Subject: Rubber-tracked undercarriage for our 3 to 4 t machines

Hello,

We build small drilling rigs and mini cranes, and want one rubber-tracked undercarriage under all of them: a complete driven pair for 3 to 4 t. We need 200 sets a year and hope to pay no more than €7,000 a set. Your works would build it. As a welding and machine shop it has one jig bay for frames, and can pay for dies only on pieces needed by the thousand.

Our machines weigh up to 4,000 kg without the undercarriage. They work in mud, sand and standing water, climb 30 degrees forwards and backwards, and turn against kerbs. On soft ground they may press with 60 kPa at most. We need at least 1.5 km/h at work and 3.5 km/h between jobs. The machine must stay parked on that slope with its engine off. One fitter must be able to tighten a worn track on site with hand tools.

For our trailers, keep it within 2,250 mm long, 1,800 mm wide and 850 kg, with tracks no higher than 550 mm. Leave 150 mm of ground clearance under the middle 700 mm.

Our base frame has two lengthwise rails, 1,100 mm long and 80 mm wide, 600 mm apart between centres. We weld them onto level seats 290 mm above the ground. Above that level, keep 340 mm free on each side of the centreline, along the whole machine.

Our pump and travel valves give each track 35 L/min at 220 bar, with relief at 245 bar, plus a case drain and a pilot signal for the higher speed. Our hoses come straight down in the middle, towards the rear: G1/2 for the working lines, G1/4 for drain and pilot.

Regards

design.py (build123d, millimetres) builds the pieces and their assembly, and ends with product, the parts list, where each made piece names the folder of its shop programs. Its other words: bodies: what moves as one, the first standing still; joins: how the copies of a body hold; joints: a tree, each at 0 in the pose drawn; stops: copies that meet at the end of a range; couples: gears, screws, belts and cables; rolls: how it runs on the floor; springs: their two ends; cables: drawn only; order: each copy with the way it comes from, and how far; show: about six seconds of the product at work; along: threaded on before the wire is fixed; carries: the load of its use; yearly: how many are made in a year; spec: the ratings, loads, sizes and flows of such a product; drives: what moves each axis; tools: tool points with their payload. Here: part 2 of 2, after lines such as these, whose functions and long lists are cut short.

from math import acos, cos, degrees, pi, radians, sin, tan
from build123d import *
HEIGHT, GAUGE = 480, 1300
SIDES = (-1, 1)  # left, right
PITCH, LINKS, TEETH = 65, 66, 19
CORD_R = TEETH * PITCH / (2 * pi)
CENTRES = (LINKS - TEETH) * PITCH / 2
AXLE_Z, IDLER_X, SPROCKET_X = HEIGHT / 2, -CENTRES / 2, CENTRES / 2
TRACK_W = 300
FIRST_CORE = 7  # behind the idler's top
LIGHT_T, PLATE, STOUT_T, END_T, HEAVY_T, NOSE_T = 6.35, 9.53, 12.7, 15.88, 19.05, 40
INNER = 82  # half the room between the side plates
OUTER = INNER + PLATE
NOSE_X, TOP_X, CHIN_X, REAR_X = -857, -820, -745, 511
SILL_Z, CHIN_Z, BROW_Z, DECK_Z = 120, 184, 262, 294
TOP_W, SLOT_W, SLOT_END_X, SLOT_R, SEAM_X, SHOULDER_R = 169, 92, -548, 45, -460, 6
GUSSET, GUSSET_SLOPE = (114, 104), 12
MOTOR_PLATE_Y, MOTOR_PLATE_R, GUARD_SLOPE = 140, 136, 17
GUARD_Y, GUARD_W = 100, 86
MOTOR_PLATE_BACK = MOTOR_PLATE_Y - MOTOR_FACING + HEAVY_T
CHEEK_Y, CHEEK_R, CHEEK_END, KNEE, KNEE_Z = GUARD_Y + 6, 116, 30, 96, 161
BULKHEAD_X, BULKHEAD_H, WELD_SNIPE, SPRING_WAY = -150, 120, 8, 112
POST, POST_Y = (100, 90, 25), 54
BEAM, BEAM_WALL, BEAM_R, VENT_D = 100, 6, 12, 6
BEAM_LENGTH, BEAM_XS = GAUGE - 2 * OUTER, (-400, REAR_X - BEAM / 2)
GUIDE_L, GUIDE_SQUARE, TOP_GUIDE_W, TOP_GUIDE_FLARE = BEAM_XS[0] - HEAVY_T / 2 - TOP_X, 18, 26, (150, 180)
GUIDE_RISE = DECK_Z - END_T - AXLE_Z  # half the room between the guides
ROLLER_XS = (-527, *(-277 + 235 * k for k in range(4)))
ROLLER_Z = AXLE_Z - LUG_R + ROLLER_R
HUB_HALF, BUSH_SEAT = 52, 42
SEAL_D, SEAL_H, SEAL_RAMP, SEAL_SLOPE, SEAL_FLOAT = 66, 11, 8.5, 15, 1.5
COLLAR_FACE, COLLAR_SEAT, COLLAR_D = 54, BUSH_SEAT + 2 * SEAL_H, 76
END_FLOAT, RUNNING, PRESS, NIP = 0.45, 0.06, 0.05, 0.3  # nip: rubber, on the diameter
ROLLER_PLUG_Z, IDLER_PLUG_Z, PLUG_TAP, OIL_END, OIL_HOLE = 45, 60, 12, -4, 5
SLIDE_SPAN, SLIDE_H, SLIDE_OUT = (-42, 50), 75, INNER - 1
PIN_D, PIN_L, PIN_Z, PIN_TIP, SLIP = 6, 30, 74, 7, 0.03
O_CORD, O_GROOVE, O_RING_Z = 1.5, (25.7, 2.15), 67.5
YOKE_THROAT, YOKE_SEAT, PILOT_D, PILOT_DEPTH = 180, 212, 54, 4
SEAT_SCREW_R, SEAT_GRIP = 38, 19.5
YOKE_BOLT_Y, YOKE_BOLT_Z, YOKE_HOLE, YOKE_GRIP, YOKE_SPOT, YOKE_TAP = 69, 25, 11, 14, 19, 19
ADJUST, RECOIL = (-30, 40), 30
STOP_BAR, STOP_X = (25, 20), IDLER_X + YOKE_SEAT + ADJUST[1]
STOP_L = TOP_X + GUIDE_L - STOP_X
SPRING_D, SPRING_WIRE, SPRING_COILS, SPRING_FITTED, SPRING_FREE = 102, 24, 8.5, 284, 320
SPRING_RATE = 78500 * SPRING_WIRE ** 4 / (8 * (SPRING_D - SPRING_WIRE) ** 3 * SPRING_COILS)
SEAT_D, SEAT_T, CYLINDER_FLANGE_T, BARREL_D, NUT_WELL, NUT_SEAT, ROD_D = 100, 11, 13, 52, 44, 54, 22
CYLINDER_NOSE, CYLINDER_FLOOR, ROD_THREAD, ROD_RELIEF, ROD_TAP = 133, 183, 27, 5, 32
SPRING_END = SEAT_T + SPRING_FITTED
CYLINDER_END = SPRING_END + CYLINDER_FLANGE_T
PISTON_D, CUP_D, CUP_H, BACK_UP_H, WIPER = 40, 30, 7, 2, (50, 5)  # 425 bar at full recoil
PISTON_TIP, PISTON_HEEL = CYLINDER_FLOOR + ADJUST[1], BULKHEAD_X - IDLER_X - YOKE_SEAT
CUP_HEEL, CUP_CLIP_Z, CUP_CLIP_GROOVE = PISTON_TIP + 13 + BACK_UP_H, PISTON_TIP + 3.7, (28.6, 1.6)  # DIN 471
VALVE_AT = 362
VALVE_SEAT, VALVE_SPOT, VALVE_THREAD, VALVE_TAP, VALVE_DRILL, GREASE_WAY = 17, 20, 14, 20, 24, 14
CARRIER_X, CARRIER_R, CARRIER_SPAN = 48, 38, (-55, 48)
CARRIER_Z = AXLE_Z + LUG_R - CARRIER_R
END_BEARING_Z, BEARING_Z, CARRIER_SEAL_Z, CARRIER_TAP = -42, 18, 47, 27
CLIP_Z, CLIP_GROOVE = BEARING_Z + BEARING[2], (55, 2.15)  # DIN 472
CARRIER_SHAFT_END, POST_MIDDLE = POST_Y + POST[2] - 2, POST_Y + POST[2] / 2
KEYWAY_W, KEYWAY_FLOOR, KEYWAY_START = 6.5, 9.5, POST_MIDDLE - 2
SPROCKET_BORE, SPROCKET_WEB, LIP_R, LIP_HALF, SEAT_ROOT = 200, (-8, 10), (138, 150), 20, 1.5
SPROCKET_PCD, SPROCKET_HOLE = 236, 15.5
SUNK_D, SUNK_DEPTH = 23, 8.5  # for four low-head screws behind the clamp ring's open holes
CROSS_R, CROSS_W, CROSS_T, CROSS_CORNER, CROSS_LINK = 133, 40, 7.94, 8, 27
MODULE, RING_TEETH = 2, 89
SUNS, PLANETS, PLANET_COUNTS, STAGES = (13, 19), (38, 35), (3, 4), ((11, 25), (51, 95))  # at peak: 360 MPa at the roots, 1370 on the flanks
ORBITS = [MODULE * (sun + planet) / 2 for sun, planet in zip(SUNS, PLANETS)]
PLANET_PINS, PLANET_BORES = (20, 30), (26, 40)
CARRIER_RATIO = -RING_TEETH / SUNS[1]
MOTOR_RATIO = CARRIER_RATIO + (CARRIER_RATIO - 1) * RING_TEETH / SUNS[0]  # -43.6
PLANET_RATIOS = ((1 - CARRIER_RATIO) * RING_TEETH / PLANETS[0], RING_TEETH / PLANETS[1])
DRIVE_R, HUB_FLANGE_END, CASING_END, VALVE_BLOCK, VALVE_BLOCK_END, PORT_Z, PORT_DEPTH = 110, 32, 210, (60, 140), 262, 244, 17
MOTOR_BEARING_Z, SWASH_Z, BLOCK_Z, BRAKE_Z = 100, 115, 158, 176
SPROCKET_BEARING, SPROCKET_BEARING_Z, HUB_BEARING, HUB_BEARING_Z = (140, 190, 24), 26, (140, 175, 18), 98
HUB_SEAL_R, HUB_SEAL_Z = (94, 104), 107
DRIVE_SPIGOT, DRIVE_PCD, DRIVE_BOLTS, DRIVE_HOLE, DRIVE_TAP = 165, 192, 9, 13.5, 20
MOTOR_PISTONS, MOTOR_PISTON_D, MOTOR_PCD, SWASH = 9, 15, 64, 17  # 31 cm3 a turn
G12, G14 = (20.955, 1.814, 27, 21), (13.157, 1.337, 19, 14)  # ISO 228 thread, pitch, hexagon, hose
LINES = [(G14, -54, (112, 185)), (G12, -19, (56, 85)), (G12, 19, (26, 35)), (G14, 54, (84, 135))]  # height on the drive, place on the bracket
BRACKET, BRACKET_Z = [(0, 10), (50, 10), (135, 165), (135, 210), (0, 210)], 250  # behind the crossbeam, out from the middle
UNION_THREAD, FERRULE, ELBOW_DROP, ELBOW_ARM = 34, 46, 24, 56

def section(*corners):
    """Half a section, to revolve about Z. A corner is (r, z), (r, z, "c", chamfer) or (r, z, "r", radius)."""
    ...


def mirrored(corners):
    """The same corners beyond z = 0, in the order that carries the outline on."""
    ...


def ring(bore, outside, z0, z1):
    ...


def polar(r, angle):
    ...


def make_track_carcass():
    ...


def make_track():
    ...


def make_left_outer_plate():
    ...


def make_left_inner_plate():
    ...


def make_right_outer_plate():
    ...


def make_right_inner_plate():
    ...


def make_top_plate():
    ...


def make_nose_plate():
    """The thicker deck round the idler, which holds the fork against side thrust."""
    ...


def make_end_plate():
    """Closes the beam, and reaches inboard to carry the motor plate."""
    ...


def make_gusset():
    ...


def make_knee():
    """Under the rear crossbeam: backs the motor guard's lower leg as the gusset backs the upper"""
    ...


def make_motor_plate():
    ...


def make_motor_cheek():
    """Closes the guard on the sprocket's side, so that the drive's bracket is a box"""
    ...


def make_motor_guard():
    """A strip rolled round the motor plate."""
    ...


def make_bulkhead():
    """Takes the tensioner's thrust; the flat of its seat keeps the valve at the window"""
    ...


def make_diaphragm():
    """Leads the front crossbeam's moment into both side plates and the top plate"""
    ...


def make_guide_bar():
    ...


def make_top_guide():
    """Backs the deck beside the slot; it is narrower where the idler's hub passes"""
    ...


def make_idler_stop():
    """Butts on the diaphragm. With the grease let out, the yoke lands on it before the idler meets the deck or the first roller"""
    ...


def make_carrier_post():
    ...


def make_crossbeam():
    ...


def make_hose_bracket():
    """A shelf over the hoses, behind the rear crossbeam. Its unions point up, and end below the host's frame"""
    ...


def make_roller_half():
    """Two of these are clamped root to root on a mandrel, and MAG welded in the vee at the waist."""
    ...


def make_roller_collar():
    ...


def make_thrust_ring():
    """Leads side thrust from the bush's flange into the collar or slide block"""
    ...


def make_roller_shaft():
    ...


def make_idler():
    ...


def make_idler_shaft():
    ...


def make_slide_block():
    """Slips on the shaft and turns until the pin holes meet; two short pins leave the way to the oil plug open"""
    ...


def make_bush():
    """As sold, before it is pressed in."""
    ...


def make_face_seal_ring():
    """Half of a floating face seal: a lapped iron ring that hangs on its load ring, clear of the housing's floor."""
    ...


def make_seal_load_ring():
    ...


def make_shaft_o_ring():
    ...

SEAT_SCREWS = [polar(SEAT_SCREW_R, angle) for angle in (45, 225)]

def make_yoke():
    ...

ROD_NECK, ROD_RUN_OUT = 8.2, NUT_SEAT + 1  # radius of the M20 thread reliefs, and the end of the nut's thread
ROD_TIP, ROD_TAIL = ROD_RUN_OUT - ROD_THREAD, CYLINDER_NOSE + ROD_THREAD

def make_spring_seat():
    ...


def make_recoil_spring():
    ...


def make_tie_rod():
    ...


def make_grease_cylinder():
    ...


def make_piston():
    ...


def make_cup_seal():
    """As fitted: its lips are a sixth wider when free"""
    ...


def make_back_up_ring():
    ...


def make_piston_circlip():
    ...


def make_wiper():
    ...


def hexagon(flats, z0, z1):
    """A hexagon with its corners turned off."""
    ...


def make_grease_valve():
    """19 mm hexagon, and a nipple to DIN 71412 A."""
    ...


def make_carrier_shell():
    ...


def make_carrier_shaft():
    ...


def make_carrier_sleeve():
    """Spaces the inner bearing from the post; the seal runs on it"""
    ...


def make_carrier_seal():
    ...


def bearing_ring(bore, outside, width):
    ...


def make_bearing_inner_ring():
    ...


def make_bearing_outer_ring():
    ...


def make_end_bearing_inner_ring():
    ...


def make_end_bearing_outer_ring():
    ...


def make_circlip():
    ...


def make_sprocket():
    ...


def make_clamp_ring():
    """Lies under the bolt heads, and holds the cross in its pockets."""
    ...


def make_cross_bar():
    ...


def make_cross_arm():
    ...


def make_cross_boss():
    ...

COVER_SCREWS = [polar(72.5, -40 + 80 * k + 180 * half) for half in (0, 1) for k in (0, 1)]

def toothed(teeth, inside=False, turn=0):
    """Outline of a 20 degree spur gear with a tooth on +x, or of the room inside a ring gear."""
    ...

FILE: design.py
def make_drive_hub():
    back, large, small, (well, seal) = SPROCKET_WEB[1], SPROCKET_BEARING[1] / 2, HUB_BEARING[1] / 2, HUB_SEAL_R
    shoulder, end = SPROCKET_BEARING_Z + SPROCKET_BEARING[2], HUB_BEARING_Z + HUB_BEARING[2]
    with BuildPart() as hub:
        revolve(section((large, 2), (SPROCKET_BORE / 2 - 0.04, 2, "c", 1), (SPROCKET_BORE / 2 - 0.04, back), (133, back, "c", 1), (133, HUB_FLANGE_END, "c", 2),
                        (106, HUB_FLANGE_END, "r", 4), (106, HUB_SEAL_Z - 22), (DRIVE_R, HUB_SEAL_Z - 15), (DRIVE_R, HUB_SEAL_Z - 1, "c", 1), (seal, HUB_SEAL_Z - 1),
                        (seal, HUB_SEAL_Z - SEAL_H), (well, HUB_SEAL_Z - SEAL_H), (well, end), (small, end), (small, HUB_BEARING_Z), (small - 3, HUB_BEARING_Z),
                        (small - 3, shoulder), (large, shoulder)))
        extrude(Pos(0, 0, shoulder) * toothed(RING_TEETH, True, 180 / RING_TEETH), STAGES[1][1] + 0.5 - shoulder, mode=Mode.SUBTRACT)
        with Locations((0, 0, back)), PolarLocations(SPROCKET_PCD / 2, 8):  # M14
            Cylinder(7, HUB_FLANGE_END - back, align=(Align.CENTER, Align.CENTER, Align.MIN), mode=Mode.SUBTRACT)
    return hub.part


def make_drive_cover():
    """Closes the hub, and is the first stage's ring gear."""
    floor, rim = STAGES[0][0] - 1, STAGES[0][1]
    with BuildPart() as cover:
        revolve(ring(0, SPROCKET_BEARING[1] + PRESS, 2, rim))
        extrude(Pos(0, 0, floor) * toothed(RING_TEETH, True, 180 / RING_TEETH), rim - floor, mode=Mode.SUBTRACT)
        with BuildSketch(Plane.XY.offset(2)):  # oil filler, level and drain plugs, between the arms of the cross
            with PolarLocations(72, 3, 45, 270):
                Circle(11)
                Circle(9.5, mode=Mode.SUBTRACT)
                RegularPolygon(4, 6, major_radius=False)
        extrude(amount=4, mode=Mode.SUBTRACT)
    return cover.part


def make_drive_casing():
    """The holder that is bolted across the second stage's posts, and carries the larger bearing, is drawn in one with it"""
    nose, spigot, seal = HUB_BEARING[0] / 2, DRIVE_SPIGOT / 2 - 0.04, HUB_SEAL_R[1]
    holder, face, shoulder, floor = STAGES[1][0] - 0.3, STAGES[1][1] + 0.3, HUB_BEARING_Z + HUB_BEARING[2], HUB_SEAL_Z + SEAL_H
    with BuildPart() as casing:
        revolve(section((20, face), (nose, face), (nose, shoulder), (nose + 4, shoulder), (nose + 4, floor), (seal, floor), (seal, HUB_SEAL_Z + 1), (DRIVE_R, HUB_SEAL_Z + 1, "c", 1),
                        (DRIVE_R, MOTOR_PLATE_Y, "c", 1), (spigot, MOTOR_PLATE_Y), (spigot, MOTOR_PLATE_Y + 20, "c", 1), (80, MOTOR_PLATE_Y + 20), (80, CASING_END),
                        (66, CASING_END), (66, BRAKE_Z), (54, BRAKE_Z), (54, SWASH_Z + 4), (48, SWASH_Z + 4), (48, SWASH_Z), (26, SWASH_Z), (26, MOTOR_BEARING_Z), (20, MOTOR_BEARING_Z)))
        with BuildSketch(Plane.XY.offset(face)):  # posts of the second stage
            with PolarLocations(ORBITS[1], PLANET_COUNTS[1]):
                Circle(PLANET_PINS[1] / 2 - 0.03)
        extrude(amount=holder - face)
        revolve(section((24, holder), (nose, holder), (nose, SPROCKET_BEARING_Z), (nose - 7, SPROCKET_BEARING_Z), (nose - 7, holder - 16), (24, holder - 16)))
        with BuildSketch(Plane.XY.offset(MOTOR_PLATE_Y)):
            with PolarLocations(DRIVE_PCD / 2, DRIVE_BOLTS):
                Circle(6)
        extrude(amount=-DRIVE_TAP, mode=Mode.SUBTRACT)
        with Locations((0, 0, CASING_END)), Locations(*COVER_SCREWS):
            Hole(4, 20)
    return casing.part


def make_hub_bearing_inner():
    return bearing_ring(HUB_BEARING[0], 157.4, HUB_BEARING[2])


def make_hub_bearing_outer():
    return bearing_ring(157.5, *HUB_BEARING[1:])


def make_sprocket_bearing_inner():
    return bearing_ring(SPROCKET_BEARING[0], 164.9, SPROCKET_BEARING[2])


def make_sprocket_bearing_outer():
    return bearing_ring(165, *SPROCKET_BEARING[1:])


def make_hub_seal_ring():
    bore, rim = HUB_SEAL_R[0] + 1, HUB_SEAL_R[1]
    with BuildPart() as seal:
        revolve(section((bore, SEAL_FLOAT), (rim, SEAL_FLOAT, "r", 2), (rim, 7, "r", 2), (rim - 4, 8), (rim - 2, 9), (rim - 2, SEAL_H), (bore + 3, SEAL_H), (bore, SEAL_H - 1)))
    return seal.part


def make_motor_rotor():
    """Shaft, first sun and cylinder block."""
    with BuildPart() as rotor:
        extrude(Pos(0, 0, STAGES[0][0]) * toothed(SUNS[0]), STAGES[0][1] - STAGES[0][0])
        revolve(section((0, STAGES[0][1]), (9, STAGES[0][1]), (9, STAGES[1][1] + 1), (12.5, STAGES[1][1] + 1), (12.5, BLOCK_Z), (46, BLOCK_Z, "c", 2), (46, CASING_END - 4.1), (0, CASING_END - 4.1)))
        with BuildSketch(Plane.XY.offset(CASING_END)):
            with PolarLocations(MOTOR_PCD / 2, MOTOR_PISTONS):
                Circle(MOTOR_PISTON_D / 2)
        extrude(amount=-22, mode=Mode.SUBTRACT)
        revolve(ring(36, 86, BLOCK_Z - 10, BLOCK_Z - 7))  # retainer and pistons, all at the inner end of their stroke
        with BuildSketch(Plane.XY.offset(BLOCK_Z - 7)):
            with PolarLocations(MOTOR_PCD / 2, MOTOR_PISTONS):
                Circle(MOTOR_PISTON_D / 2)
        extrude(amount=7)
    return rotor.part


def make_swash_plate():
    with BuildPart() as plate:
        revolve(ring(34, 96, SWASH_Z, BLOCK_Z))
        split(bisect_by=Plane(Location((0, 0, BLOCK_Z - 23.5), (0, SWASH, 0))), keep=Keep.BOTTOM)
    return plate.part


def make_brake_discs():
    with BuildPart() as discs:
        revolve(ring(92, 128, BRAKE_Z, BRAKE_Z + 10))
    return discs.part


def make_brake_piston():
    with BuildPart() as piston:
        revolve(section((52, BRAKE_Z + 10), (63, BRAKE_Z + 10), (63, BRAKE_Z + 18), (66, BRAKE_Z + 18), (66, CASING_END - 6), (52, CASING_END - 6)))
    return piston.part


def make_brake_spring():
    with BuildPart() as spring:
        revolve(section((65.95, CASING_END - 6), (65.95, CASING_END - 3), (49, CASING_END), (48, CASING_END), (48, CASING_END - 3), (64, CASING_END - 6)))
    return spring.part


def port(y):
    return Pos(-VALVE_BLOCK[0] / 2, y, PORT_Z) * Rot(0, -90, 0)


def make_valve_block():
    """Rear cover with the valve plate, the counterbalance spool and four ports, which face forward."""
    with BuildPart() as block:
        revolve(section((0, CASING_END - 4), (44, CASING_END - 4), (44, CASING_END), (80, CASING_END), (80, CASING_END + 14, "c", 0.5), (0, CASING_END + 14)))
        with BuildSketch(Plane.XY.offset(CASING_END + 8)):
            RectangleRounded(*VALVE_BLOCK, 5)
        extrude(amount=VALVE_BLOCK_END - CASING_END - 8)
        fillet(block.faces().sort_by(Axis.Z)[-1].edges(), 3)
        with BuildSketch(Plane.XZ.shift_origin((0, 0, PORT_Z))):  # spool caps
            RegularPolygon(12, 6, major_radius=False)
        extrude(amount=VALVE_BLOCK[1] / 2 + 10, both=True)
        with Locations(*COVER_SCREWS):
            Hole(4.25)
        for size, height, _ in LINES:
            with Locations(port(height)):
                Hole(size[0] / 2, PORT_DEPTH)
    return block.part


def planet(stage):
    z0, z1 = STAGES[stage]
    with BuildPart() as gear:
        extrude(Pos(0, 0, z0) * toothed(PLANETS[stage]), z1 - z0)
        revolve(ring(0, PLANET_BORES[stage], z0, z1), mode=Mode.SUBTRACT)
    return gear.part


def make_first_planet():
    return planet(0)


def make_second_planet():
    return planet(1)


def make_first_needle_cage():
    return bearing_ring(PLANET_PINS[0], PLANET_BORES[0], STAGES[0][1] - STAGES[0][0])


def make_second_needle_cage():
    return bearing_ring(PLANET_PINS[1], PLANET_BORES[1], STAGES[1][1] - STAGES[1][0])


def make_planet_carrier():
    """Carries the first planets, and is the second sun."""
    (z0, z1), z3 = STAGES[0], STAGES[1][1]
    z2 = z1 + 9.4
    with BuildPart() as carrier:
        revolve(ring(0, 124, z1 + 0.3, z2))
        extrude(Pos(0, 0, z2) * toothed(SUNS[1], turn=180 / SUNS[1]), z3 - z2)
        revolve(ring(0, 18.1, z1, z3), mode=Mode.SUBTRACT)
        with BuildSketch(Plane.XY.offset(z0)):
            with PolarLocations(ORBITS[0], PLANET_COUNTS[0]):
                Circle(PLANET_PINS[0] / 2 - 0.03)
        extrude(amount=z1 - z0 + 1)
    return carrier.part


# ======== Fittings and standard parts

def hose_end(size, thread_length):
    """Adapter, swivel nut and crimped ferrule; the thread points to -z."""
    thread, _, flats, hose = size
    with BuildPart() as end:
        revolve(section((0, -thread_length), (thread / 2, -thread_length, "c", 1), (thread / 2, 22), (hose / 2 + 2, 22), (hose / 2 + 2, FERRULE, "c", 1), (0, FERRULE)))
        add([hexagon(flats, 0, 8), hexagon(flats, 9, 21)])
        revolve(ring(0, hose - 9, -thread_length, FERRULE), mode=Mode.SUBTRACT)
    return end.part


def bulkhead_elbow(size):
    """Its thread points to -z, and its swivel nut and crimped ferrule to +x."""
    thread, _, flats, hose = size
    arm = Plane((0, 0, ELBOW_DROP), (0, 1, 0), (1, 0, 0))
    along = Axis(arm.origin, arm.z_dir)
    with BuildPart() as elbow:
        revolve(section((0, -UNION_THREAD), (thread / 2, -UNION_THREAD, "c", 1), (thread / 2, 0), (0, 0)))
        add(hexagon(flats, 0, 8))
        with BuildSketch(Plane.XY.offset(8)):
            RectangleRounded(hose + 2, hose + 2, 4)
        extrude(amount=ELBOW_DROP + hose / 2 - 7)
        revolve(arm * section((0, 0), (hose / 2 - 2, 0), (hose / 2 - 2, ELBOW_ARM - 24), (hose / 2 + 2, ELBOW_ARM - 24), (hose / 2 + 2, ELBOW_ARM, "c", 1), (0, ELBOW_ARM)), along)
        add(arm * hexagon(flats, ELBOW_ARM - 37, ELBOW_ARM - 25))
        revolve(ring(0, hose - 9, -UNION_THREAD, ELBOW_DROP + hose / 2 - 4), mode=Mode.SUBTRACT)
        revolve(arm * ring(0, hose - 10, 0, ELBOW_ARM), along, mode=Mode.SUBTRACT)
    return elbow.part


def nut(thread, flats, height, collar=0):
    with BuildPart() as part:
        add(hexagon(flats, 0, height))
        if collar:
            revolve(section((0, height), (0.47 * flats, height), (0.4 * flats, height + collar), (0, height + collar)))
        revolve(ring(0, thread, 0, height + collar), mode=Mode.SUBTRACT)
    return part.part


def hex_bolt(d, length, flats, head):
    with BuildPart() as bolt:
        revolve(section((0, 0), (d / 2, 0), (d / 2, -length, "c", 0.6), (0, -length)))
        add(hexagon(flats, 0, head))
    return bolt.part


def cap_screw(d, length, head, key, height=None):
    height = height or d
    with BuildPart() as screw:
        revolve(section((0, height), (head / 2, height, "c", 1), (head / 2, 0), (d / 2, 0), (d / 2, -length, "c", 0.6), (0, -length)))
        with BuildSketch(Plane.XY.offset(height)):
            RegularPolygon(key / 2, 6, major_radius=False)
        extrude(amount=-0.55 * height, mode=Mode.SUBTRACT)
    return screw.part


def washer(bore, outside, thickness):
    with BuildPart() as part:
        revolve(ring(bore, outside, 0, thickness))
    return part.part


def make_oil_plug():
    with BuildPart() as plug:
        revolve(section((0, 0), (5, 0, "c", 0.6), (5, -8, "c", 0.6), (0, -8)))
        with BuildSketch():
            RegularPolygon(2.5, 6, major_radius=False)
        extrude(amount=-4, mode=Mode.SUBTRACT)
    return plug.part


def make_spring_pin():
    with BuildPart() as pin:
        end = [(PIN_D / 2, PIN_L / 2, "c", 0.8), (PIN_D / 2 - 1.2, PIN_L / 2)]
        revolve(section(*end, *mirrored(end)))
        Box(PIN_D, 1, PIN_L, align=(Align.MIN, Align.CENTER, Align.CENTER), mode=Mode.SUBTRACT)
    return pin.part


# ======== Assembly

def at(side, x, inboard=0, z=AXLE_Z):
    return [x, side * (GAUGE / 2 - inboard), z]


def axle(side, x, z=AXLE_Z, angle=0):
    """On a track's centre plane, z pointing inboard; angle lifts the rear of a wheel."""
    return Pos(*at(side, x, 0, z)) * Rot(0, -angle, 0) * Rot(90 * side, 0, 0)


def upright(side, inboard, x=0, z=0):
    """A flat piece stood along a side unit, its z = 0 so far inboard and its z pointing left."""
    return Pos(*at(side, x, inboard, z)) * Rot(90, 0, 0)


def lift(z):
    return Pos(0, 0, z)


def planet_place(stage, k):
    """Each planet is turned into mesh with its sun."""
    angle = 360 * k / PLANET_COUNTS[stage]
    spin = 180 + angle * SUNS[stage] / PLANETS[stage] + (180 / PLANETS[0] if stage == 0 else 0)
    return Rot(0, 0, angle) * Pos(ORBITS[stage], 0, 0) * Rot(0, 0, spin)


FLIP = Rot(180, 0, 0)
ENDS = (Location(), FLIP)  # inboard, outboard
MESH_ANGLE = 90 - degrees((FIRST_CORE + CROSS_LINK * PITCH - CENTRES) / CORD_R)  # a tooth gap lies in line with the cross
TRACKS = [Pos(*at(side, 0)) for side in SIDES]
ROLLERS = [axle(side, x, ROLLER_Z) for side in SIDES for x in ROLLER_XS]
IDLERS = [axle(side, IDLER_X) for side in SIDES]
CARRIERS = [axle(side, CARRIER_X, CARRIER_Z, 90 - 90 * side) for side in SIDES]
DRIVES = [axle(side, SPROCKET_X) for side in SIDES]
SPROCKETS = [axle(side, SPROCKET_X, angle=MESH_ANGLE) for side in SIDES]
YOKES = [Pos(*at(side, IDLER_X)) for side in SIDES]
TENSIONERS = [Plane(at(side, IDLER_X + YOKE_SEAT), (0, side, 0), (1, 0, 0)).location for side in SIDES]
GEARED = [(axle(side, SPROCKET_X, angle=MESH_ANGLE * CARRIER_RATIO), -side * MESH_ANGLE) for side in SIDES]
FIRST_PLANETS = [p * planet_place(0, k) * Rot(0, 0, turn * PLANET_RATIOS[0]) for p, turn in GEARED for k in range(PLANET_COUNTS[0])]
SECOND_PLANETS = [p * planet_place(1, k) * Rot(0, 0, turn * PLANET_RATIOS[1]) for p, (_, turn) in zip(DRIVES, GEARED) for k in range(PLANET_COUNTS[1])]
PORTS = {size: [drive * port(side * height) for drive, side in zip(DRIVES, SIDES) for kind, height, _ in LINES if kind == size] for size in (G12, G14)}
UNIONS = {size: [Plane((REAR_X + x, side * y, BRACKET_Z), (0, side, 0), (0, 0, -1)).location for side in SIDES for kind, _, (x, y) in LINES if kind == size] for size in (G12, G14)}
SEAL_SEATS = [p * end * seat for seat in (lift(BUSH_SEAT), lift(COLLAR_SEAT) * FLIP) for p in ROLLERS + IDLERS for end in ENDS]  # turning, then fixed
SPROCKET_BOLTS = [wheel * Pos(*polar(SPROCKET_PCD / 2, 90 * k), SPROCKET_WEB[0] - PLATE) * FLIP for wheel in SPROCKETS for k in range(4)]


def copies(piece, places):
    return [place * piece for place in places]


if __name__ == "__main__":
    assembly = Compound(children=[
        upright(-1, -INNER) * make_left_outer_plate(),  # Left outer plate-1
        upright(-1, OUTER) * make_left_inner_plate(),  # Left inner plate-1
        upright(1, -OUTER) * make_right_outer_plate(),  # Right outer plate-1
        upright(1, INNER) * make_right_inner_plate(),  # Right inner plate-1
        *copies(make_top_plate(), [Pos(*at(s, 0, 0, DECK_Z)) for s in SIDES]),  # Top plate
        *copies(make_nose_plate(), [Pos(*at(s, 0, 0, DECK_Z)) for s in SIDES]),  # Nose plate
        *copies(make_end_plate(), [Plane(at(s, REAR_X + END_T * (s > 0), 0, 0), (0, -s, 0), (-s, 0, 0)).location for s in SIDES]),  # End plate
        *copies(make_gusset(), [Pos(*at(s, REAR_X, TOP_W / 2, DECK_Z + PLATE)) * Rot(90 + s * (90 - GUSSET_SLOPE), 0, 0) * lift(s * PLATE / 2) for s in SIDES]),  # Gusset
        *copies(make_knee(), [Pos(*at(s, REAR_X, OUTER, KNEE_Z)) * Rot(0, 0, 45 + 45 * s) for s in SIDES]),  # Knee
        *copies(make_motor_plate(), [p * lift(MOTOR_PLATE_BACK) * FLIP for p in DRIVES]),  # Motor plate
        *copies(make_motor_cheek(), [p * lift(CHEEK_Y) for p in DRIVES]),  # Motor cheek
        *copies(make_motor_guard(), [p * lift(GUARD_Y + GUARD_W / 2) for p in DRIVES]),  # Motor guard
        *copies(make_bulkhead(), [Plane(at(s, BULKHEAD_X + HEAVY_T * (s < 0)), (0, s, 0), (s, 0, 0)).location for s in SIDES]),  # Bulkhead
        *copies(make_diaphragm(), [Plane(at(s, BEAM_XS[0] - HEAVY_T / 2), (0, 1, 0), (1, 0, 0)).location for s in SIDES]),  # Diaphragm
        *copies(make_guide_bar(), [Pos(*at(s, TOP_X + GUIDE_L / 2, way * (INNER - GUIDE_SQUARE / 2), AXLE_Z - GUIDE_RISE - GUIDE_SQUARE / 2)) for s in SIDES for way in (1, -1)]),  # Guide bar
        *copies(make_top_guide(), [Pos(*at(s, TOP_X, way * INNER, DECK_Z - END_T * (s == way))) * Rot(90 - 90 * s * way, 0, 0) for s in SIDES for way in (1, -1)]),  # Top guide
        *copies(make_idler_stop(), [Pos(*at(s, STOP_X + STOP_L / 2, way * (INNER - STOP_BAR[0] / 2))) for s in SIDES for way in (1, -1)]),  # Idler stop
        *copies(make_carrier_post(), [p * lift(POST_MIDDLE) for p in CARRIERS]),  # Carrier post
        *copies(make_crossbeam(), [Pos(x, 0, AXLE_Z) for x in BEAM_XS]),  # Crossbeam
        *copies(make_hose_bracket(), [Pos(REAR_X, 0, BRACKET_Z + LIGHT_T * (s < 0)) * Rot(90 - 90 * s, 0, 0) for s in SIDES]),  # Hose bracket
        *copies(make_track(), TRACKS),  # Track
        *copies(make_track_carcass(), TRACKS),  # Track carcass
        *copies(make_roller_half(), [p * end for p in ROLLERS for end in ENDS]),  # Roller half
        *copies(make_roller_shaft(), ROLLERS),  # Roller shaft
        *copies(make_roller_collar(), [p * end for p in ROLLERS for end in ENDS]),  # Roller collar
        *copies(make_bush(), [p * end * lift(BUSH_SEAT) for p in ROLLERS + IDLERS for end in ENDS]),  # Bush
        *copies(make_thrust_ring(), [p * end for p in ROLLERS + IDLERS for end in ENDS]),  # Thrust ring
        *copies(make_face_seal_ring(), SEAL_SEATS),  # Face seal ring
        *copies(make_seal_load_ring(), SEAL_SEATS),  # Seal load ring
        *copies(make_oil_plug(), [p * lift(ROLLER_PLUG_Z) for p in ROLLERS] + [p * lift(IDLER_PLUG_Z) for p in IDLERS]),  # Oil plug
        *copies(washer(17, 30, 3), [p * end * lift(OUTER) for p in ROLLERS for end in ENDS]),  # Roller washer
        *copies(hex_bolt(16, 35, 24, 10), [p * end * lift(OUTER + 3) for p in ROLLERS for end in ENDS]),  # Roller bolt
        *copies(make_idler(), IDLERS),  # Idler
        *copies(make_idler_shaft(), IDLERS),  # Idler shaft
        *copies(make_slide_block(), [p * end for p in IDLERS for end in ENDS]),  # Slide block
        *copies(make_shaft_o_ring(), [p * end * lift(O_RING_Z) for p in IDLERS for end in ENDS]),  # Shaft O-ring
        *copies(make_spring_pin(), [p * end * Pos(0, way * (PIN_TIP + PIN_L / 2), PIN_Z) * Rot(90, 0, 0) for p, s in zip(IDLERS, SIDES) for end, up in zip(ENDS, (s, -s)) for way in (up, -up)]),  # Spring pin
        *copies(make_yoke(), YOKES),  # Yoke
        *copies(cap_screw(10, 30, 16, 8), [p * Pos(SLIDE_SPAN[1] + YOKE_GRIP, y * YOKE_BOLT_Y, z * YOKE_BOLT_Z) * Rot(0, 90, 0) for p in YOKES for y in (-1, 1) for z in (-1, 1)]),  # Yoke screw
        *copies(make_spring_seat(), TENSIONERS),  # Spring seat
        *copies(cap_screw(10, 30, 16, 8), [p * Pos(x, y, -SEAT_GRIP) * FLIP for p in TENSIONERS for x, y in SEAT_SCREWS]),  # Seat screw
        *copies(make_recoil_spring(), [p * lift(SEAT_T) for p in TENSIONERS]),  # Recoil spring
        *copies(make_tie_rod(), TENSIONERS),  # Tie rod
        *copies(nut(20, 30, 18, 6), [p * lift(NUT_SEAT) * FLIP for p in TENSIONERS]),  # Tie rod nut
        *copies(make_grease_cylinder(), TENSIONERS),  # Grease cylinder
        *copies(make_piston(), TENSIONERS),  # Piston
        *copies(make_cup_seal(), [p * lift(CUP_HEEL - BACK_UP_H) * FLIP for p in TENSIONERS]),  # Cup seal
        *copies(make_back_up_ring(), [p * lift(CUP_HEEL) * FLIP for p in TENSIONERS]),  # Back-up ring
        *copies(make_piston_circlip(), [p * lift(CUP_CLIP_Z + 0.05) for p in TENSIONERS]),  # Piston circlip
        *copies(make_wiper(), [p * lift(CYLINDER_END - WIPER[1]) for p in TENSIONERS]),  # Wiper
        *copies(make_grease_valve(), [p * Pos(VALVE_SEAT, 0, VALVE_AT) * Rot(0, 90, 0) for p in TENSIONERS]),  # Grease valve
        *copies(make_carrier_shell(), CARRIERS),  # Carrier shell
        *copies(make_carrier_shaft(), CARRIERS),  # Carrier shaft
        *copies(make_carrier_sleeve(), CARRIERS),  # Carrier sleeve
        *copies(make_bearing_inner_ring(), [p * lift(BEARING_Z) for p in CARRIERS]),  # Bearing inner ring
        *copies(make_bearing_outer_ring(), [p * lift(BEARING_Z) for p in CARRIERS]),  # Bearing outer ring
        *copies(make_end_bearing_inner_ring(), [p * lift(END_BEARING_Z) for p in CARRIERS]),  # End bearing inner ring
        *copies(make_end_bearing_outer_ring(), [p * lift(END_BEARING_Z) for p in CARRIERS]),  # End bearing outer ring
        *copies(make_spring_pin(), [p * Pos(KEYWAY_FLOOR + 0.5 + PIN_L / 2, 0, POST_MIDDLE) * Rot(0, 90, 0) for p in CARRIERS]),  # Post pin
        *copies(make_circlip(), [p * lift(CLIP_Z + 0.1) for p in CARRIERS]),  # Circlip
        *copies(make_carrier_seal(), [p * lift(CARRIER_SEAL_Z) * FLIP for p in CARRIERS]),  # Carrier seal
        *copies(washer(13, 35, 5), [p * lift(POST_Y + POST[2]) for p in CARRIERS]),  # Carrier washer
        *copies(hex_bolt(12, 25, 18, 7.5), [p * lift(POST_Y + POST[2] + 5) for p in CARRIERS]),  # Carrier bolt
        *copies(make_sprocket(), SPROCKETS),  # Sprocket
        *copies(make_clamp_ring(), [p * lift(SPROCKET_WEB[0] - PLATE) for p in SPROCKETS]),  # Clamp ring
        *copies(make_cross_bar(), [p * lift(SPROCKET_WEB[0]) for p in SPROCKETS]),  # Cross bar
        *copies(make_cross_arm(), [p * lift(SPROCKET_WEB[0]) * Rot(0, 0, angle) for p in SPROCKETS for angle in (90, 270)]),  # Cross arm
        *copies(make_cross_boss(), [p * lift(SPROCKET_WEB[0]) for p in SPROCKETS]),  # Cross boss
        *copies(washer(15, 28, 2.5), SPROCKET_BOLTS),  # Sprocket washer
        *copies(hex_bolt(14, 50, 21, 8.8), [p * lift(2.5) for p in SPROCKET_BOLTS]),  # Sprocket bolt
        *copies(cap_screw(14, 30, 21, 12, 8), [p * Pos(*polar(SPROCKET_PCD / 2, 45 + 90 * k), SPROCKET_WEB[0] + SUNK_DEPTH) * FLIP for p in SPROCKETS for k in range(4)]),  # Sprocket screw
        *copies(make_drive_casing(), DRIVES),  # Drive casing
        *copies(make_drive_hub(), SPROCKETS),  # Drive hub
        *copies(make_drive_cover(), SPROCKETS),  # Drive cover
        *copies(make_hub_bearing_inner(), [p * lift(HUB_BEARING_Z) for p in DRIVES]),  # Hub bearing inner
        *copies(make_hub_bearing_outer(), [p * lift(HUB_BEARING_Z) for p in DRIVES]),  # Hub bearing outer
        *copies(make_sprocket_bearing_inner(), [p * lift(SPROCKET_BEARING_Z) for p in DRIVES]),  # Sprocket bearing inner
        *copies(make_sprocket_bearing_outer(), [p * lift(SPROCKET_BEARING_Z) for p in DRIVES]),  # Sprocket bearing outer
        *copies(make_hub_seal_ring(), [p * lift(HUB_SEAL_Z - SEAL_H) for p in DRIVES]),  # Hub seal ring
        *copies(make_hub_seal_ring(), [p * lift(HUB_SEAL_Z + SEAL_H) * FLIP for p in DRIVES]),  # Casing seal ring
        *copies(make_motor_rotor(), [axle(s, SPROCKET_X, angle=MESH_ANGLE * MOTOR_RATIO) for s in SIDES]),  # Motor rotor
        *copies(make_bearing_inner_ring(), [p * lift(MOTOR_BEARING_Z) for p in DRIVES]),  # Motor bearing inner
        *copies(make_bearing_outer_ring(), [p * lift(MOTOR_BEARING_Z) for p in DRIVES]),  # Motor bearing outer
        *copies(make_swash_plate(), DRIVES),  # Swash plate
        *copies(make_brake_discs(), DRIVES),  # Brake discs
        *copies(make_brake_piston(), DRIVES),  # Brake piston
        *copies(make_brake_spring(), DRIVES),  # Brake spring
        *copies(make_valve_block(), DRIVES),  # Valve block
        *copies(cap_screw(8, 30, 13, 6), [p * Pos(x, y, CASING_END + 14) for p in DRIVES for x, y in COVER_SCREWS]),  # Cover screw

        *copies(make_planet_carrier(), [p for p, _ in GEARED]),  # Planet carrier
        *copies(make_first_planet(), FIRST_PLANETS),  # First planet
        *copies(make_second_planet(), SECOND_PLANETS),  # Second planet
        *copies(make_first_needle_cage(), [p * lift(STAGES[0][0]) for p in FIRST_PLANETS]),  # First needle cage
        *copies(make_second_needle_cage(), [p * lift(STAGES[1][0]) for p in SECOND_PLANETS]),  # Second needle cage
        *copies(cap_screw(12, 35, 18, 10), [p * Pos(*polar(DRIVE_PCD / 2, 360 * k / DRIVE_BOLTS), MOTOR_PLATE_BACK) for p in DRIVES for k in range(DRIVE_BOLTS)]),  # Drive screw
        *copies(hose_end(G12, 13), PORTS[G12]),  # Large hose end
        *copies(hose_end(G14, 12), PORTS[G14]),  # Small hose end
        *copies(bulkhead_elbow(G12), UNIONS[G12]),  # Large union
        *copies(bulkhead_elbow(G14), UNIONS[G14]),  # Small union
        *copies(nut(G12[0], G12[2], 8), [p * lift(-LIGHT_T) * FLIP for p in UNIONS[G12]]),  # Large union nut
        *copies(nut(G14[0], G14[2], 6), [p * lift(-LIGHT_T) * FLIP for p in UNIONS[G14]]),  # Small union nut
    ])


# ======== Product

def made(name, material, finish="black paint", **more):
    return {name: {"folder": name.lower().replace(" ", "_"), "material": material, "finish": finish, **more}}


def bought(name, sold_as, material, finish, grams, **more):
    return {name: {"bought": sold_as, "material": material, "finish": finish, "grams": grams, **more}}


def thread(male, d, pitch, z0, z1, x=0, y=0):
    return {"male": male, "d": d, "pitch": pitch, "from": [x, y, z0], "to": [x, y, z1]}


def of(piece, unit, count=1):
    """The copies of a piece that belong to one side or wheel."""
    return [f"{piece}-{unit * count + k + 1}" for k in range(count)]


def put(names, way=None, travel=60):
    return {"put": names, "from": way, "travel": travel} if way else {"put": names}


def hinge(name, on, place):
    return {"name": name, "type": "hinge", "on": on, "moves": name, "at": list(place.position), "axis": [0, 1, 0]}


S355, C45, ALLOY = "structural steel S355", "steel C45", "alloy steel 42CrMo4"
RUBBER_TRACK = f"endless rubber track belt {TRACK_W} x {PITCH} x {LINKS}, with forged cores on steel cord"
FACE_SEAL = "half of a floating face seal 48 x 66 x 22, with its NBR load ring"
TRAVEL_DRIVE = "hydraulic travel drive: two-speed piston motor 31 / 15 cm3, 220 bar, 35 L/min, with brake and planetary gearbox 43.6:1"
DRIVE_PARTS = {"Drive casing": ("black paint", 14000), "Drive hub": ("black paint", 10500), "Drive cover": ("black paint", 2150), "Valve block": ("black paint", 4400),
               "Hub bearing inner": ("steel", 380), "Hub bearing outer": ("steel", 440), "Sprocket bearing inner": ("steel", 760), "Sprocket bearing outer": ("steel", 890),
               "Hub seal ring": ("blackened steel", 300), "Casing seal ring": ("blackened steel", 300),
               "Motor rotor": ("steel", 2900), "Motor bearing inner": ("steel", 45), "Motor bearing outer": ("steel", 85),
               "Swash plate": ("steel", 970), "Brake discs": ("copper", 450), "Brake piston": ("steel", 700), "Brake spring": ("blackened steel", 140),
               "Planet carrier": ("steel", 1350), "First planet": ("steel", 430), "Second planet": ("steel", 860),
               "First needle cage": ("steel", 14), "Second needle cage": ("steel", 110)}
WHEELS = len(ROLLERS + IDLERS)
UP, DOWN, FRONT, REAR = [0, 0, 1], [0, 0, -1], [-1, 0, 0], [1, 0, 0]

pieces = {
    **{k: v for name in ("Left outer plate", "Left inner plate", "Right outer plate", "Right inner plate", "Top plate", "Nose plate", "End plate", "Gusset", "Knee", "Motor plate",
                         "Motor cheek", "Motor guard", "Bulkhead", "Diaphragm", "Guide bar", "Top guide", "Carrier post", "Crossbeam", "Hose bracket") for k, v in made(name, S355).items()},
    **made("Roller half", C45), **made("Roller shaft", ALLOY, "steel"), **made("Roller collar", C45), **made("Thrust ring", ALLOY, "steel"),
    **made("Idler", ALLOY), **made("Idler shaft", ALLOY, "steel"), **made("Slide block", C45), **made("Yoke", "ductile iron"),
    **made("Spring seat", C45),
    **made("Tie rod", ALLOY, "blackened steel", threads=[thread(True, 20, 2.5, ROD_TIP, ROD_RUN_OUT), thread(True, 20, 2.5, CYLINDER_NOSE + ROD_RELIEF, ROD_TAIL)]),
    **made("Grease cylinder", C45, threads=[thread(False, 20, 2.5, CYLINDER_NOSE, CYLINDER_NOSE + ROD_TAP)]), **made("Piston", C45, "chrome"),
    **made("Carrier shell", C45), **made("Carrier shaft", C45, "steel"), **made("Carrier sleeve", C45, "blackened steel"),
    **made("Sprocket", ALLOY), **made("Clamp ring", S355, "zinc steel"),
    **made("Cross bar", S355, "steel"), **made("Cross arm", S355, "steel"), **made("Cross boss", S355, "steel"),
    **made("Idler stop", S355),
    # One track is listed as two pieces, its rubber and the steel inside it
    **bought("Track", RUBBER_TRACK, "rubber NR", "#333136 rubber", 56000), **bought("Track carcass", RUBBER_TRACK, "steel cord and forged cores", "blackened steel", 58000),
    # The spring comes from a spring works: it needs hot coiling, peening and pre-setting
    **bought("Recoil spring", f"track recoil compression spring {SPRING_WIRE} x {SPRING_D} x {SPRING_FREE}, {SPRING_COILS} active coils, {SPRING_RATE:.0f} N/mm, "
             "60Si2CrVA at 48 HRC: hot coiled, ends closed and ground over 270 degrees, shot peened, pre-set", "spring steel", "black paint", 8200),
    **bought("Bush", "flanged bronze bush ISO 4379 F 30 E6 x 38 s6 x 30, with oil grooves", "phosphor bronze", "bronze", 130),
    **bought("Face seal ring", FACE_SEAL, "cast iron", "blackened steel", 45), **bought("Seal load ring", FACE_SEAL, "rubber NBR", "black rubber", 7),
    **bought("Oil plug", "taper screw plug DIN906 M10x1, steel, hexagon socket 5", "mild steel S235", "blackened steel", 4, threads=[thread(True, 10, 1, 0, -8)]),
    **{k: v for name in ("Spring pin", "Post pin") for k, v in bought(name, f"slotted spring pin ISO 8752 {PIN_D} x {PIN_L}", "spring steel", "blackened steel", 4).items()},
    **bought("Cup seal", "hydraulic piston seal 30 x 40 x 7, polyurethane u-cup, 700 bar with its back-up ring", "polyurethane 93 shore a", "blue", 4),
    **bought("Back-up ring", "back-up ring 30 x 40 x 2", "acetal (POM)", "white plastic", 2),
    **bought("Piston circlip", "circlip DIN 471 30 x 1.5", "spring steel", "blackened steel", 3, flexible=True),
    **bought("Wiper", "rod wiper 40 x 50 x 5, press-in", "rubber NBR", "black rubber", 8),
    **bought("Grease valve", "track adjuster valve M14x1.5 with sealing edge, check ball and grease nipple DIN 71412 A", "mild steel S235", "zinc steel", 75, threads=[thread(True, 14, 1.5, 0, -VALVE_THREAD)]),
    **bought("Circlip", "bore circlip DIN 472 52 x 2, groove 55 x 2.15", "spring steel", "blackened steel", 9, flexible=True),
    **bought("Carrier seal", "rotary shaft seal 35 x 52 x 7, type A, nbr", "rubber NBR", "black rubber", 18),
    **bought("Carrier washer", "heavy hardened washer DIN 6340 M12, 13 x 35 x 5", C45, "blackened steel", 32),
    **bought("Sprocket screw", "low head socket screw DIN 7984 M14x30", ALLOY, "blackened steel", 50, threads=[thread(True, 14, 2, 0, -30)]),
    **{name: {"bought": TRAVEL_DRIVE, "material": "steel", "finish": finish, "grams": grams} for name, (finish, grams) in DRIVE_PARTS.items()},
    # Bolts and screws are grade 10.9; they and the tie rod's tail are set with thread locker, which has no join
    **{name: {"bought": size, "finish": finish} for name, size, finish in (
        ("Roller bolt", "ISO4017 M16x35", "blackened steel"), ("Roller washer", "ISO7089 M16", "zinc steel"), ("Yoke screw", "ISO4762 M10x30", "blackened steel"),
        ("Seat screw", "ISO4762 M10x30", "blackened steel"), ("Tie rod nut", "ISO7040 M20", "zinc steel"), ("Carrier bolt", "ISO4017 M12x25", "zinc steel"), ("Shaft O-ring", "ORING 25x1.5", "black rubber"),
        ("Sprocket bolt", "ISO4017 M14x50", "blackened steel"), ("Sprocket washer", "ISO7089 M14", "blackened steel"), ("Drive screw", "ISO4762 M12x35", "blackened steel"),
        ("Cover screw", "ISO4762 M8x30", "blackened steel"), ("Bearing inner ring", "BEARING 6205", "steel"), ("Bearing outer ring", "BEARING 6205", "steel"),
        ("End bearing inner ring", "BEARING 6204", "steel"), ("End bearing outer ring", "BEARING 6204", "steel"))},
}
pieces["Drive casing"]["threads"] = [thread(False, 12, 1.75, MOTOR_PLATE_Y, MOTOR_PLATE_Y - DRIVE_TAP, *polar(DRIVE_PCD / 2, 360 * k / DRIVE_BOLTS)) for k in range(DRIVE_BOLTS)]
pieces["Drive casing"]["threads"] += [thread(False, 8, 1.25, CASING_END, CASING_END - 20, x, y) for x, y in COVER_SCREWS]
pieces["Drive hub"]["threads"] = [thread(False, 14, 2, SPROCKET_WEB[1], HUB_FLANGE_END, *polar(SPROCKET_PCD / 2, 45 * k)) for k in range(8)]
pieces["Valve block"]["threads"] = [{"male": False, "d": size[0], "pitch": size[1], "from": list(port(y).position), "to": list((port(y) * lift(-PORT_DEPTH)).position)}
                                    for size, y, _ in LINES]
for word, label, size, length, grams in (("Large", "G1/2", G12, 13, 170), ("Small", "G1/4", G14, 12, 90)):
    pieces |= bought(f"{word} hose end", f"crimped hydraulic hose end with port adapter {label}", "mild steel S235", "zinc steel", grams, threads=[thread(True, *size[:2], 0, -length)])
    pieces |= bought(f"{word} union", f"crimped hydraulic hose end with bulkhead elbow {label}", "mild steel S235", "zinc steel", round(1.8 * grams), threads=[thread(True, *size[:2], 0, -UNION_THREAD)])
    pieces |= bought(f"{word} union nut", f"bulkhead lock nut {label}", "mild steel S235", "zinc steel", grams / 10, threads=[thread(False, *size[:2], 0, 6)])

bodies, joins, joints, couples, stops, springs, drives, hoses = {"frame": []}, [], [], [], [], [], [], []
welding, fitting = [], []


def wheel(unit, shell, shaft, caps, inboard, outboard, o_rings=()):
    """Joins and bench steps of a roller or idler; gives the steps, and what turns with the shell."""
    bushes = of("Bush", unit, 2)
    turning, fixed = (list(zip(of("Face seal ring", row, 2), of("Seal load ring", row, 2))) for row in (unit, WHEELS + unit))
    steps = [put(shell[:1]), *[put([half], outboard) for half in shell[1:]], put(bushes[:1], inboard), put([shaft], outboard, 160), put(bushes[1:], outboard, 90)]
    for k, way in enumerate((inboard, outboard)):
        joins.extend([*pair, "press"] for pair in ((bushes[k], shell[-k]), turning[k], (turning[k][1], shell[-k]), fixed[k], (fixed[k][1], caps[k])))
        steps += [put(list(names), way) for names in ([of("Thrust ring", unit, 2)[k]], o_rings[k:k + 1], turning[k], fixed[k], [caps[k]]) if names]
    return steps + [put(of("Oil plug", unit), inboard)], [*shell, *bushes, *turning[0], *turning[1]]  # filled with gear oil before the plug goes in


def hose(size, start, end, side):
    """Forward from the drive, through a quarter turn, and along the crossbeam; on the way it eases to its union's height."""
    radius, rise = start.X - end.X, end.Z - start.Z
    length, through = abs(end.Y - start.Y) + (pi / 2 - 1) * radius, []
    for angle in (0, pi / 4, pi / 2):
        ease = pi * radius * angle / length
        place = start + Vector(-radius * sin(angle), -side * radius * (1 - cos(angle)), rise * (1 - cos(ease)) / 2)
        through.append(["frame", list(place), list(Vector(-cos(angle), -side * sin(angle), rise * pi * sin(ease) / 2 / length).normalized())])
    return {"d": size[3], "finish": "black rubber", "through": [*through, ["frame", list(end), [0, -side, 0]]]}


for n, (side, hand) in enumerate(zip(SIDES, ("left", "right"))):
    inboard, outboard = [0, -side, 0], [0, side, 0]
    one = {name: f"{name}-{n + 1}" for name in pieces}
    outer, inner = (f"{hand.title()} {which} plate-1" for which in ("outer", "inner"))
    guides, top_guides, idler_stops, sprocket = of("Guide bar", n, 2), of("Top guide", n, 2), of("Idler stop", n, 2), f"{hand} sprocket"

    # Side frame: MAG fillet welds. The jig holds the sills 0.5 wide for the rollers, whose bolts draw them in; drawn as bolted
    joins += [[a, b, "weld"] for a, b in (
        *zip(guides + top_guides, (inner, outer) * 2), *[(copy, one["Nose plate"]) for copy in top_guides], *[(copy, one["Diaphragm"]) for copy in guides + top_guides],
        *zip(idler_stops, (inner, outer)),
        *[(one[name], plate) for name in ("Bulkhead", "Diaphragm", "Top plate", "Nose plate", "End plate") for plate in (inner, outer)],
        *[(one[name], one["Top plate"]) for name in ("Bulkhead", "Diaphragm", "Nose plate", "End plate", "Carrier post", "Gusset")],
        *[(one[name], one["End plate"]) for name in ("Motor plate", "Motor guard", "Motor cheek", "Gusset", "Knee")], (one["Knee"], inner),
        *[(one[name], one["Motor guard"]) for name in ("Motor plate", "Motor cheek")],
        ("Crossbeam-1", inner), ("Crossbeam-2", inner), ("Crossbeam-2", one["End plate"]))]
    welding += [{"group": f"{hand} outer wall", "steps": [put([outer]), put([idler_stops[1]], inboard), put([guides[1], top_guides[1]], inboard)]},
                {"group": f"{hand} frame", "steps": [
                    put([inner]), put([idler_stops[0]], outboard), put([guides[0], top_guides[0]], outboard), put([one["Bulkhead"], one["Diaphragm"]], outboard), put([f"@{hand} outer wall"], outboard),
                    put([one["Top plate"]], UP), put([one["Nose plate"]], UP), put([one["End plate"]], REAR), put([one["Carrier post"]], UP),
                    put([one["Motor plate"]], REAR), put([one["Motor guard"]], inboard, 120), put([one["Motor cheek"]], outboard, 240)]}]

    # Tensioner and idler, built on the bench and slid into the nose
    blocks, pins, screws = of("Slide block", n, 2), of("Spring pin", n, 4), of("Yoke screw", n, 4)
    idler = len(ROLLERS) + n
    steps, bodies[f"{hand} idler"] = wheel(idler, [one["Idler"]], one["Idler shaft"], blocks, inboard, outboard, of("Shaft O-ring", n, 2))
    bodies[f"{hand} cylinder"] = [one[name] for name in ("Grease cylinder", "Wiper", "Tie rod", "Tie rod nut")]
    bodies[f"{hand} yoke"] = [one["Yoke"], one["Spring seat"], one["Recoil spring"], one["Idler shaft"], *blocks, *pins, *screws, *of("Seat screw", n, 2),
                              *of("Thrust ring", idler, 2), *of("Face seal ring", WHEELS + idler, 2), *of("Seal load ring", WHEELS + idler, 2),
                              *of("Shaft O-ring", n, 2), *of("Oil plug", idler)]
    joins += [[one["Wiper"], one["Grease cylinder"], "press"]]
    joins += [[pin, held, "press"] for k, pin in enumerate(pins) for held in (blocks[k // 2], one["Idler shaft"])]  # 6.5 when free, drawn as fitted
    line = list(TENSIONERS[n].position)
    # Grease behind the valve's check ball holds the setting against the track's pull. The track is the forward stop:
    # a new one at 0, a worn one up to 30 further on. The 40 rearward are for fitting it; there the idler stops end adjustment and recoil alike
    joints += [{"name": f"{hand} tension", "type": "slide", "on": "frame", "moves": f"{hand} cylinder", "at": list((TENSIONERS[n] * lift(PISTON_TIP)).position),
                "axis": REAR, "range": list(ADJUST), "holds_by": "load"},
               {"name": f"{hand} recoil", "type": "slide", "on": f"{hand} cylinder", "moves": f"{hand} yoke", "at": line, "axis": REAR, "range": [0, RECOIL]},
               hinge(f"{hand} idler", f"{hand} yoke", IDLERS[n])]
    stops += [{"joint": f"{hand} tension", "at": ADJUST[1], "between": [one["Grease cylinder"], one["Piston"]]},
              {"joint": f"{hand} tension", "at": ADJUST[1], "between": [one["Yoke"], idler_stops[0]]},
              {"joint": f"{hand} recoil", "at": 0, "between": [one["Spring seat"], one["Tie rod nut"]]},
              {"joint": f"{hand} recoil", "at": RECOIL, "between": [one["Spring seat"], one["Grease cylinder"]]}]
    springs += [{"copy": one["Recoil spring"], "from": [f"{hand} yoke", list((TENSIONERS[n] * lift(SEAT_T)).position)],
                 "to": [f"{hand} cylinder", list((TENSIONERS[n] * lift(SPRING_END)).position)]}]
    fitting += [{"group": f"{hand} piston", "steps": [put([one["Piston"]]), *[put([one[name]], FRONT, 30) for name in ("Back-up ring", "Cup seal", "Piston circlip")]]},
                {"group": f"{hand} tensioner", "steps": [  # a guarded press holds the spring at its fitted length while the nut goes on
                    put([one["Grease cylinder"]]), put([one["Tie rod"]], FRONT), put([one["Recoil spring"]], FRONT, 300), put([one["Spring seat"]], FRONT, 130),
                    put([one["Tie rod nut"]], FRONT), put([one["Wiper"]], REAR), put([f"@{hand} piston"], REAR, 110),
                    put([one["Yoke"]], FRONT), put(of("Seat screw", n, 2), FRONT)]},
                {"group": f"{hand} idler", "steps": [*steps, put(pins[::2], UP), put(pins[1::2], DOWN), put([f"@{hand} tensioner"], REAR, 150), put(screws, REAR)]},
                put([f"@{hand} idler"], FRONT, 780), put([one["Grease valve"]], outboard, 110)]

    # Bottom rollers
    runners = {f"{hand} idler": one["Idler"]}
    for k in range(len(ROLLER_XS)):
        unit, name = n * len(ROLLER_XS) + k, f"{hand} roller {k + 1}"
        halves, collars, (shaft,) = of("Roller half", unit, 2), of("Roller collar", unit, 2), of("Roller shaft", unit)
        runners[name] = halves[0]
        joins += [[*halves, "weld"], *[[collar, shaft, "press"] for collar in collars]]
        steps, bodies[name] = wheel(unit, halves, shaft, collars, inboard, outboard)
        joints += [hinge(name, "frame", ROLLERS[unit])]
        fitting += [{"group": name, "steps": steps}, put([f"@{name}"], DOWN, 110)]
        fitting += [put([copy], way) for piece in ("Roller washer", "Roller bolt") for copy, way in zip(of(piece, unit, 2), (inboard, outboard))]

    # Carrier roller: each bearing is pressed in by its outer ring, and slides on the shaft
    name = f"{hand} carrier roller"
    far, near = ([one[f"{bearing} {which} ring"] for which in ("inner", "outer")] for bearing in ("End bearing", "Bearing"))
    bodies[name] = [one["Carrier shell"], far[1], near[1], one["Circlip"], one["Carrier seal"]]
    joints += [hinge(name, "frame", CARRIERS[n])]
    joins += [[copy, one["Carrier shell"], "press"] for copy in (far[1], near[1], one["Carrier seal"])] + [[one["Post pin"], one["Carrier post"], "press"]]
    fitting += [{"group": name, "steps": [put([one["Carrier shell"]]), put(far, inboard, 110), put([one["Carrier shaft"]], inboard, 110), put(near, inboard, 80),
                                          *[put([one[piece]], inboard) for piece in ("Circlip", "Carrier seal", "Carrier sleeve")]]},
                put([one["Post pin"]], [side, 0, 0]), put([f"@{name}"], outboard), put([one["Carrier washer"]], inboard), put([one["Carrier bolt"]], inboard)]

    # Travel drive and sprocket
    arms, sunk = of("Cross arm", n, 2), of("Sprocket screw", n, 4)
    motor, carrier = f"{hand} motor", f"{hand} planet carrier"
    hub = [one[name] for name in ("Drive hub", "Drive cover", "Hub bearing outer", "Sprocket bearing outer", "Hub seal ring")]
    seated = [one[name] for name in ("Motor bearing outer", "Swash plate", "Casing seal ring", "Hub bearing inner", "Sprocket bearing inner")]
    case = [*[one[name] for name in ("Drive casing", "Valve block", "Brake piston", "Brake spring")], *seated]
    joins += [[copy, case[0], "press"] for copy in seated] + [[copy, hub[0], "press"] for copy in hub[1:]] + [[one["Motor bearing inner"], one["Motor rotor"], "press"]]
    bodies[sprocket] = [*hub, *[one[name] for name in ("Sprocket", "Clamp ring", "Cross bar", "Cross boss")], *arms, *sunk, *of("Sprocket washer", n, 4), *of("Sprocket bolt", n, 4)]
    bodies[motor] = [one[name] for name in ("Motor rotor", "Motor bearing inner", "Brake discs")]
    bodies[carrier] = [one["Planet carrier"]]
    joints += [hinge(name, "frame", DRIVES[n]) for name in (sprocket, motor, carrier)]
    gears, last = [], []
    for stage, (word, on, places, ring_gear) in enumerate((("First", carrier, FIRST_PLANETS, "Drive cover"), ("Second", "frame", SECOND_PLANETS, "Drive hub"))):
        count = PLANET_COUNTS[stage]
        for k, (gear, cage) in enumerate(zip(of(f"{word} planet", n, count), of(f"{word} needle cage", n, count))):
            name = f"{hand} {word.lower()} planet {k + 1}"
            bodies[name] = [gear, cage]
            gears += bodies[name]
            joints += [hinge(name, on, places[n * count + k])]
            couples += [{"follows": name, "drive": sprocket, "ratio": PLANET_RATIOS[stage], "between": [gear, one[ring_gear]], "unit": True}]
        last.append(name)
    couples += [{"follows": name, "drive": last[stage], "ratio": ratio / PLANET_RATIOS[stage], "between": [bodies[name][0], bodies[last[stage]][0]], "unit": True}
                for name, stage, ratio in ((carrier, 1, CARRIER_RATIO), (motor, 0, MOTOR_RATIO))]
    # Idler and bottom rollers run on the cores' horns, the carrier roller on the lugs' rubber.
    couples += [{"follows": name, "drive": sprocket, "between": [copy, one["Sprocket"]], "belt": one["Track carcass"]} for name, copy in reversed(runners.items())]
    couples += [{"follows": f"{hand} carrier roller", "drive": f"{hand} idler", "between": [one["Carrier shell"], one["Idler"]], "belt": one["Track"]}]
    # 31 cm3 x 43.6 at 89% gives 4200 N m at 220 bar and 4700 at the relief's 245; 35 L/min gives 1.9 km/h, or 4 km/h at 15 cm3.
    # The torque listed is that of the low range and the speed that of the high range, which gives half the torque
    drives += [{"joint": sprocket, "by": [one["Drive casing"], one["Drive hub"]], "rated": 4200, "peak": 4700, "speed": 320, "brake": True}]
    joins += [[copy, one["Cross bar"], "weld"] for copy in (*arms, one["Cross boss"])]
    # The drive comes whole, with its cover screws in
    fitting += [{"group": f"{hand} drive", "steps": [put([*case, *hub, *bodies[motor], *bodies[carrier], *gears]), put(of("Cover screw", n, 4), inboard, 80)]},
                put([f"@{hand} drive"], outboard, 380), put(of("Drive screw", n, DRIVE_BOLTS), inboard, 160),
                put([one["Sprocket"]], outboard), put(sunk, outboard),  # the spigot alone centres it; eight M14 clamp it for twice the peak torque
                {"group": f"{hand} cross", "steps": [put([one["Cross bar"]]), put(arms, outboard), put([one["Cross boss"]], outboard)]},
                put([f"@{hand} cross"], outboard), put([one["Clamp ring"]], outboard), put(of("Sprocket washer", n, 4), outboard), put(of("Sprocket bolt", n, 4), outboard)]

    fitting += [{"put": [one["Track"], one["Track carcass"]], "in_place": "wound"}]

    for word, size in (("Large", G12), ("Small", G14)):
        fitting += [put(of(f"{word} hose end", n, 2), FRONT), put(of(f"{word} union", n, 2), DOWN), put(of(f"{word} union nut", n, 2), UP)]
        for start, union in zip(PORTS[size][2 * n:2 * n + 2], UNIONS[size][2 * n:2 * n + 2]):
            hoses += [hose(size, (start * lift(FERRULE)).position, (union * Pos(ELBOW_ARM, 0, ELBOW_DROP)).position, side)]

product = {
    "name": "Rubber crawler undercarriage, 3 to 4 t",
    "yearly": 200,
    "pieces": pieces,
    "bodies": bodies,
    "joins": joins + [[bracket, "Crossbeam-2", "weld"] for bracket in of("Hose bracket", 0, 2)],
    "joints": joints,
    "stops": stops,
    "couples": couples,
    "springs": springs,
    "drives": drives,
    "tools": [{"on": "Crossbeam-1", "at": [0, 0, AXLE_Z + BEAM / 2], "payload_kg": 4000}],  # the host stands on both crossbeams
    # Supply: the host's pump, 220 bar and 35 L/min a side, through its two travel valves; there are no electrics.
    # Each drive has working lines A and B (DN12, 275 bar, bend radius 90, G1/2), which also release its brake, a case drain and a
    # two-speed pilot (DN6, bend radius 50, G1/4). All end at the elbows behind the rear crossbeam, onto which the host's hoses
    # come straight down. The host's stop centres the valves: the brakes close.
    "cables": hoses,
    "rolls": {"along": FRONT, "wheels": []},  # it runs on its tracks, 1235 mm a sprocket turn: no wheel meets the floor
    "order": [*welding, put(["@left frame"]), put(of("Crossbeam", 0, 2), [0, 1, 0], 120), put(["@right frame"], [0, 1, 0], 120),
              put(of("Knee", 0, 2), DOWN),  # knees and gussets cover the rear crossbeam's seams, so it is welded all round first
              put(of("Gusset", 0, 2), FRONT, 130), put(of("Hose bracket", 0, 2), REAR), *fitting],
    "show": [{"move": {"left sprocket": -360, "right sprocket": -360, "roll": TEETH * PITCH}, "seconds": 2},
             {"move": {"left recoil": RECOIL, "right recoil": RECOIL}, "seconds": 0.5},
             {"move": {"left recoil": 0, "right recoil": 0}, "seconds": 0.5},
             {"move": {"left sprocket": 0, "right sprocket": 0, "roll": 0}, "seconds": 2},
             {"move": {"left sprocket": 90, "right sprocket": -90}, "seconds": 0.8},
             {"move": {"left sprocket": 0, "right sprocket": 0}, "seconds": 0.8}],
    "carries": [{"on": of("Crossbeam", 0, 2), "newtons": 39200}],
    "spec": {"size": [2030, 1600, 480], "grams": 763000,
             # Stalled in reverse, both runs of the track pull on the idler; a skid turn against a kerb pushes it sideways; on a kerb, one roller carries half the machine
             "loads": [{"joint": "left sprocket", "newton_metres": 4700}, {"on": "Idler-1", "newtons": 47800, "way": REAR}, {"on": "Idler-2", "newtons": 14000, "way": [0, 1, 0]},
                       {"in": "Grease cylinder-1", "bar": 425}, {"on": "Roller half-5", "newtons": 11550, "way": UP}, {"on": "Roller half-6", "newtons": 11550, "way": UP}],
             "mates": [["Large union-1", "G1/2"], ["Small union-1", "G1/4"]]},
}
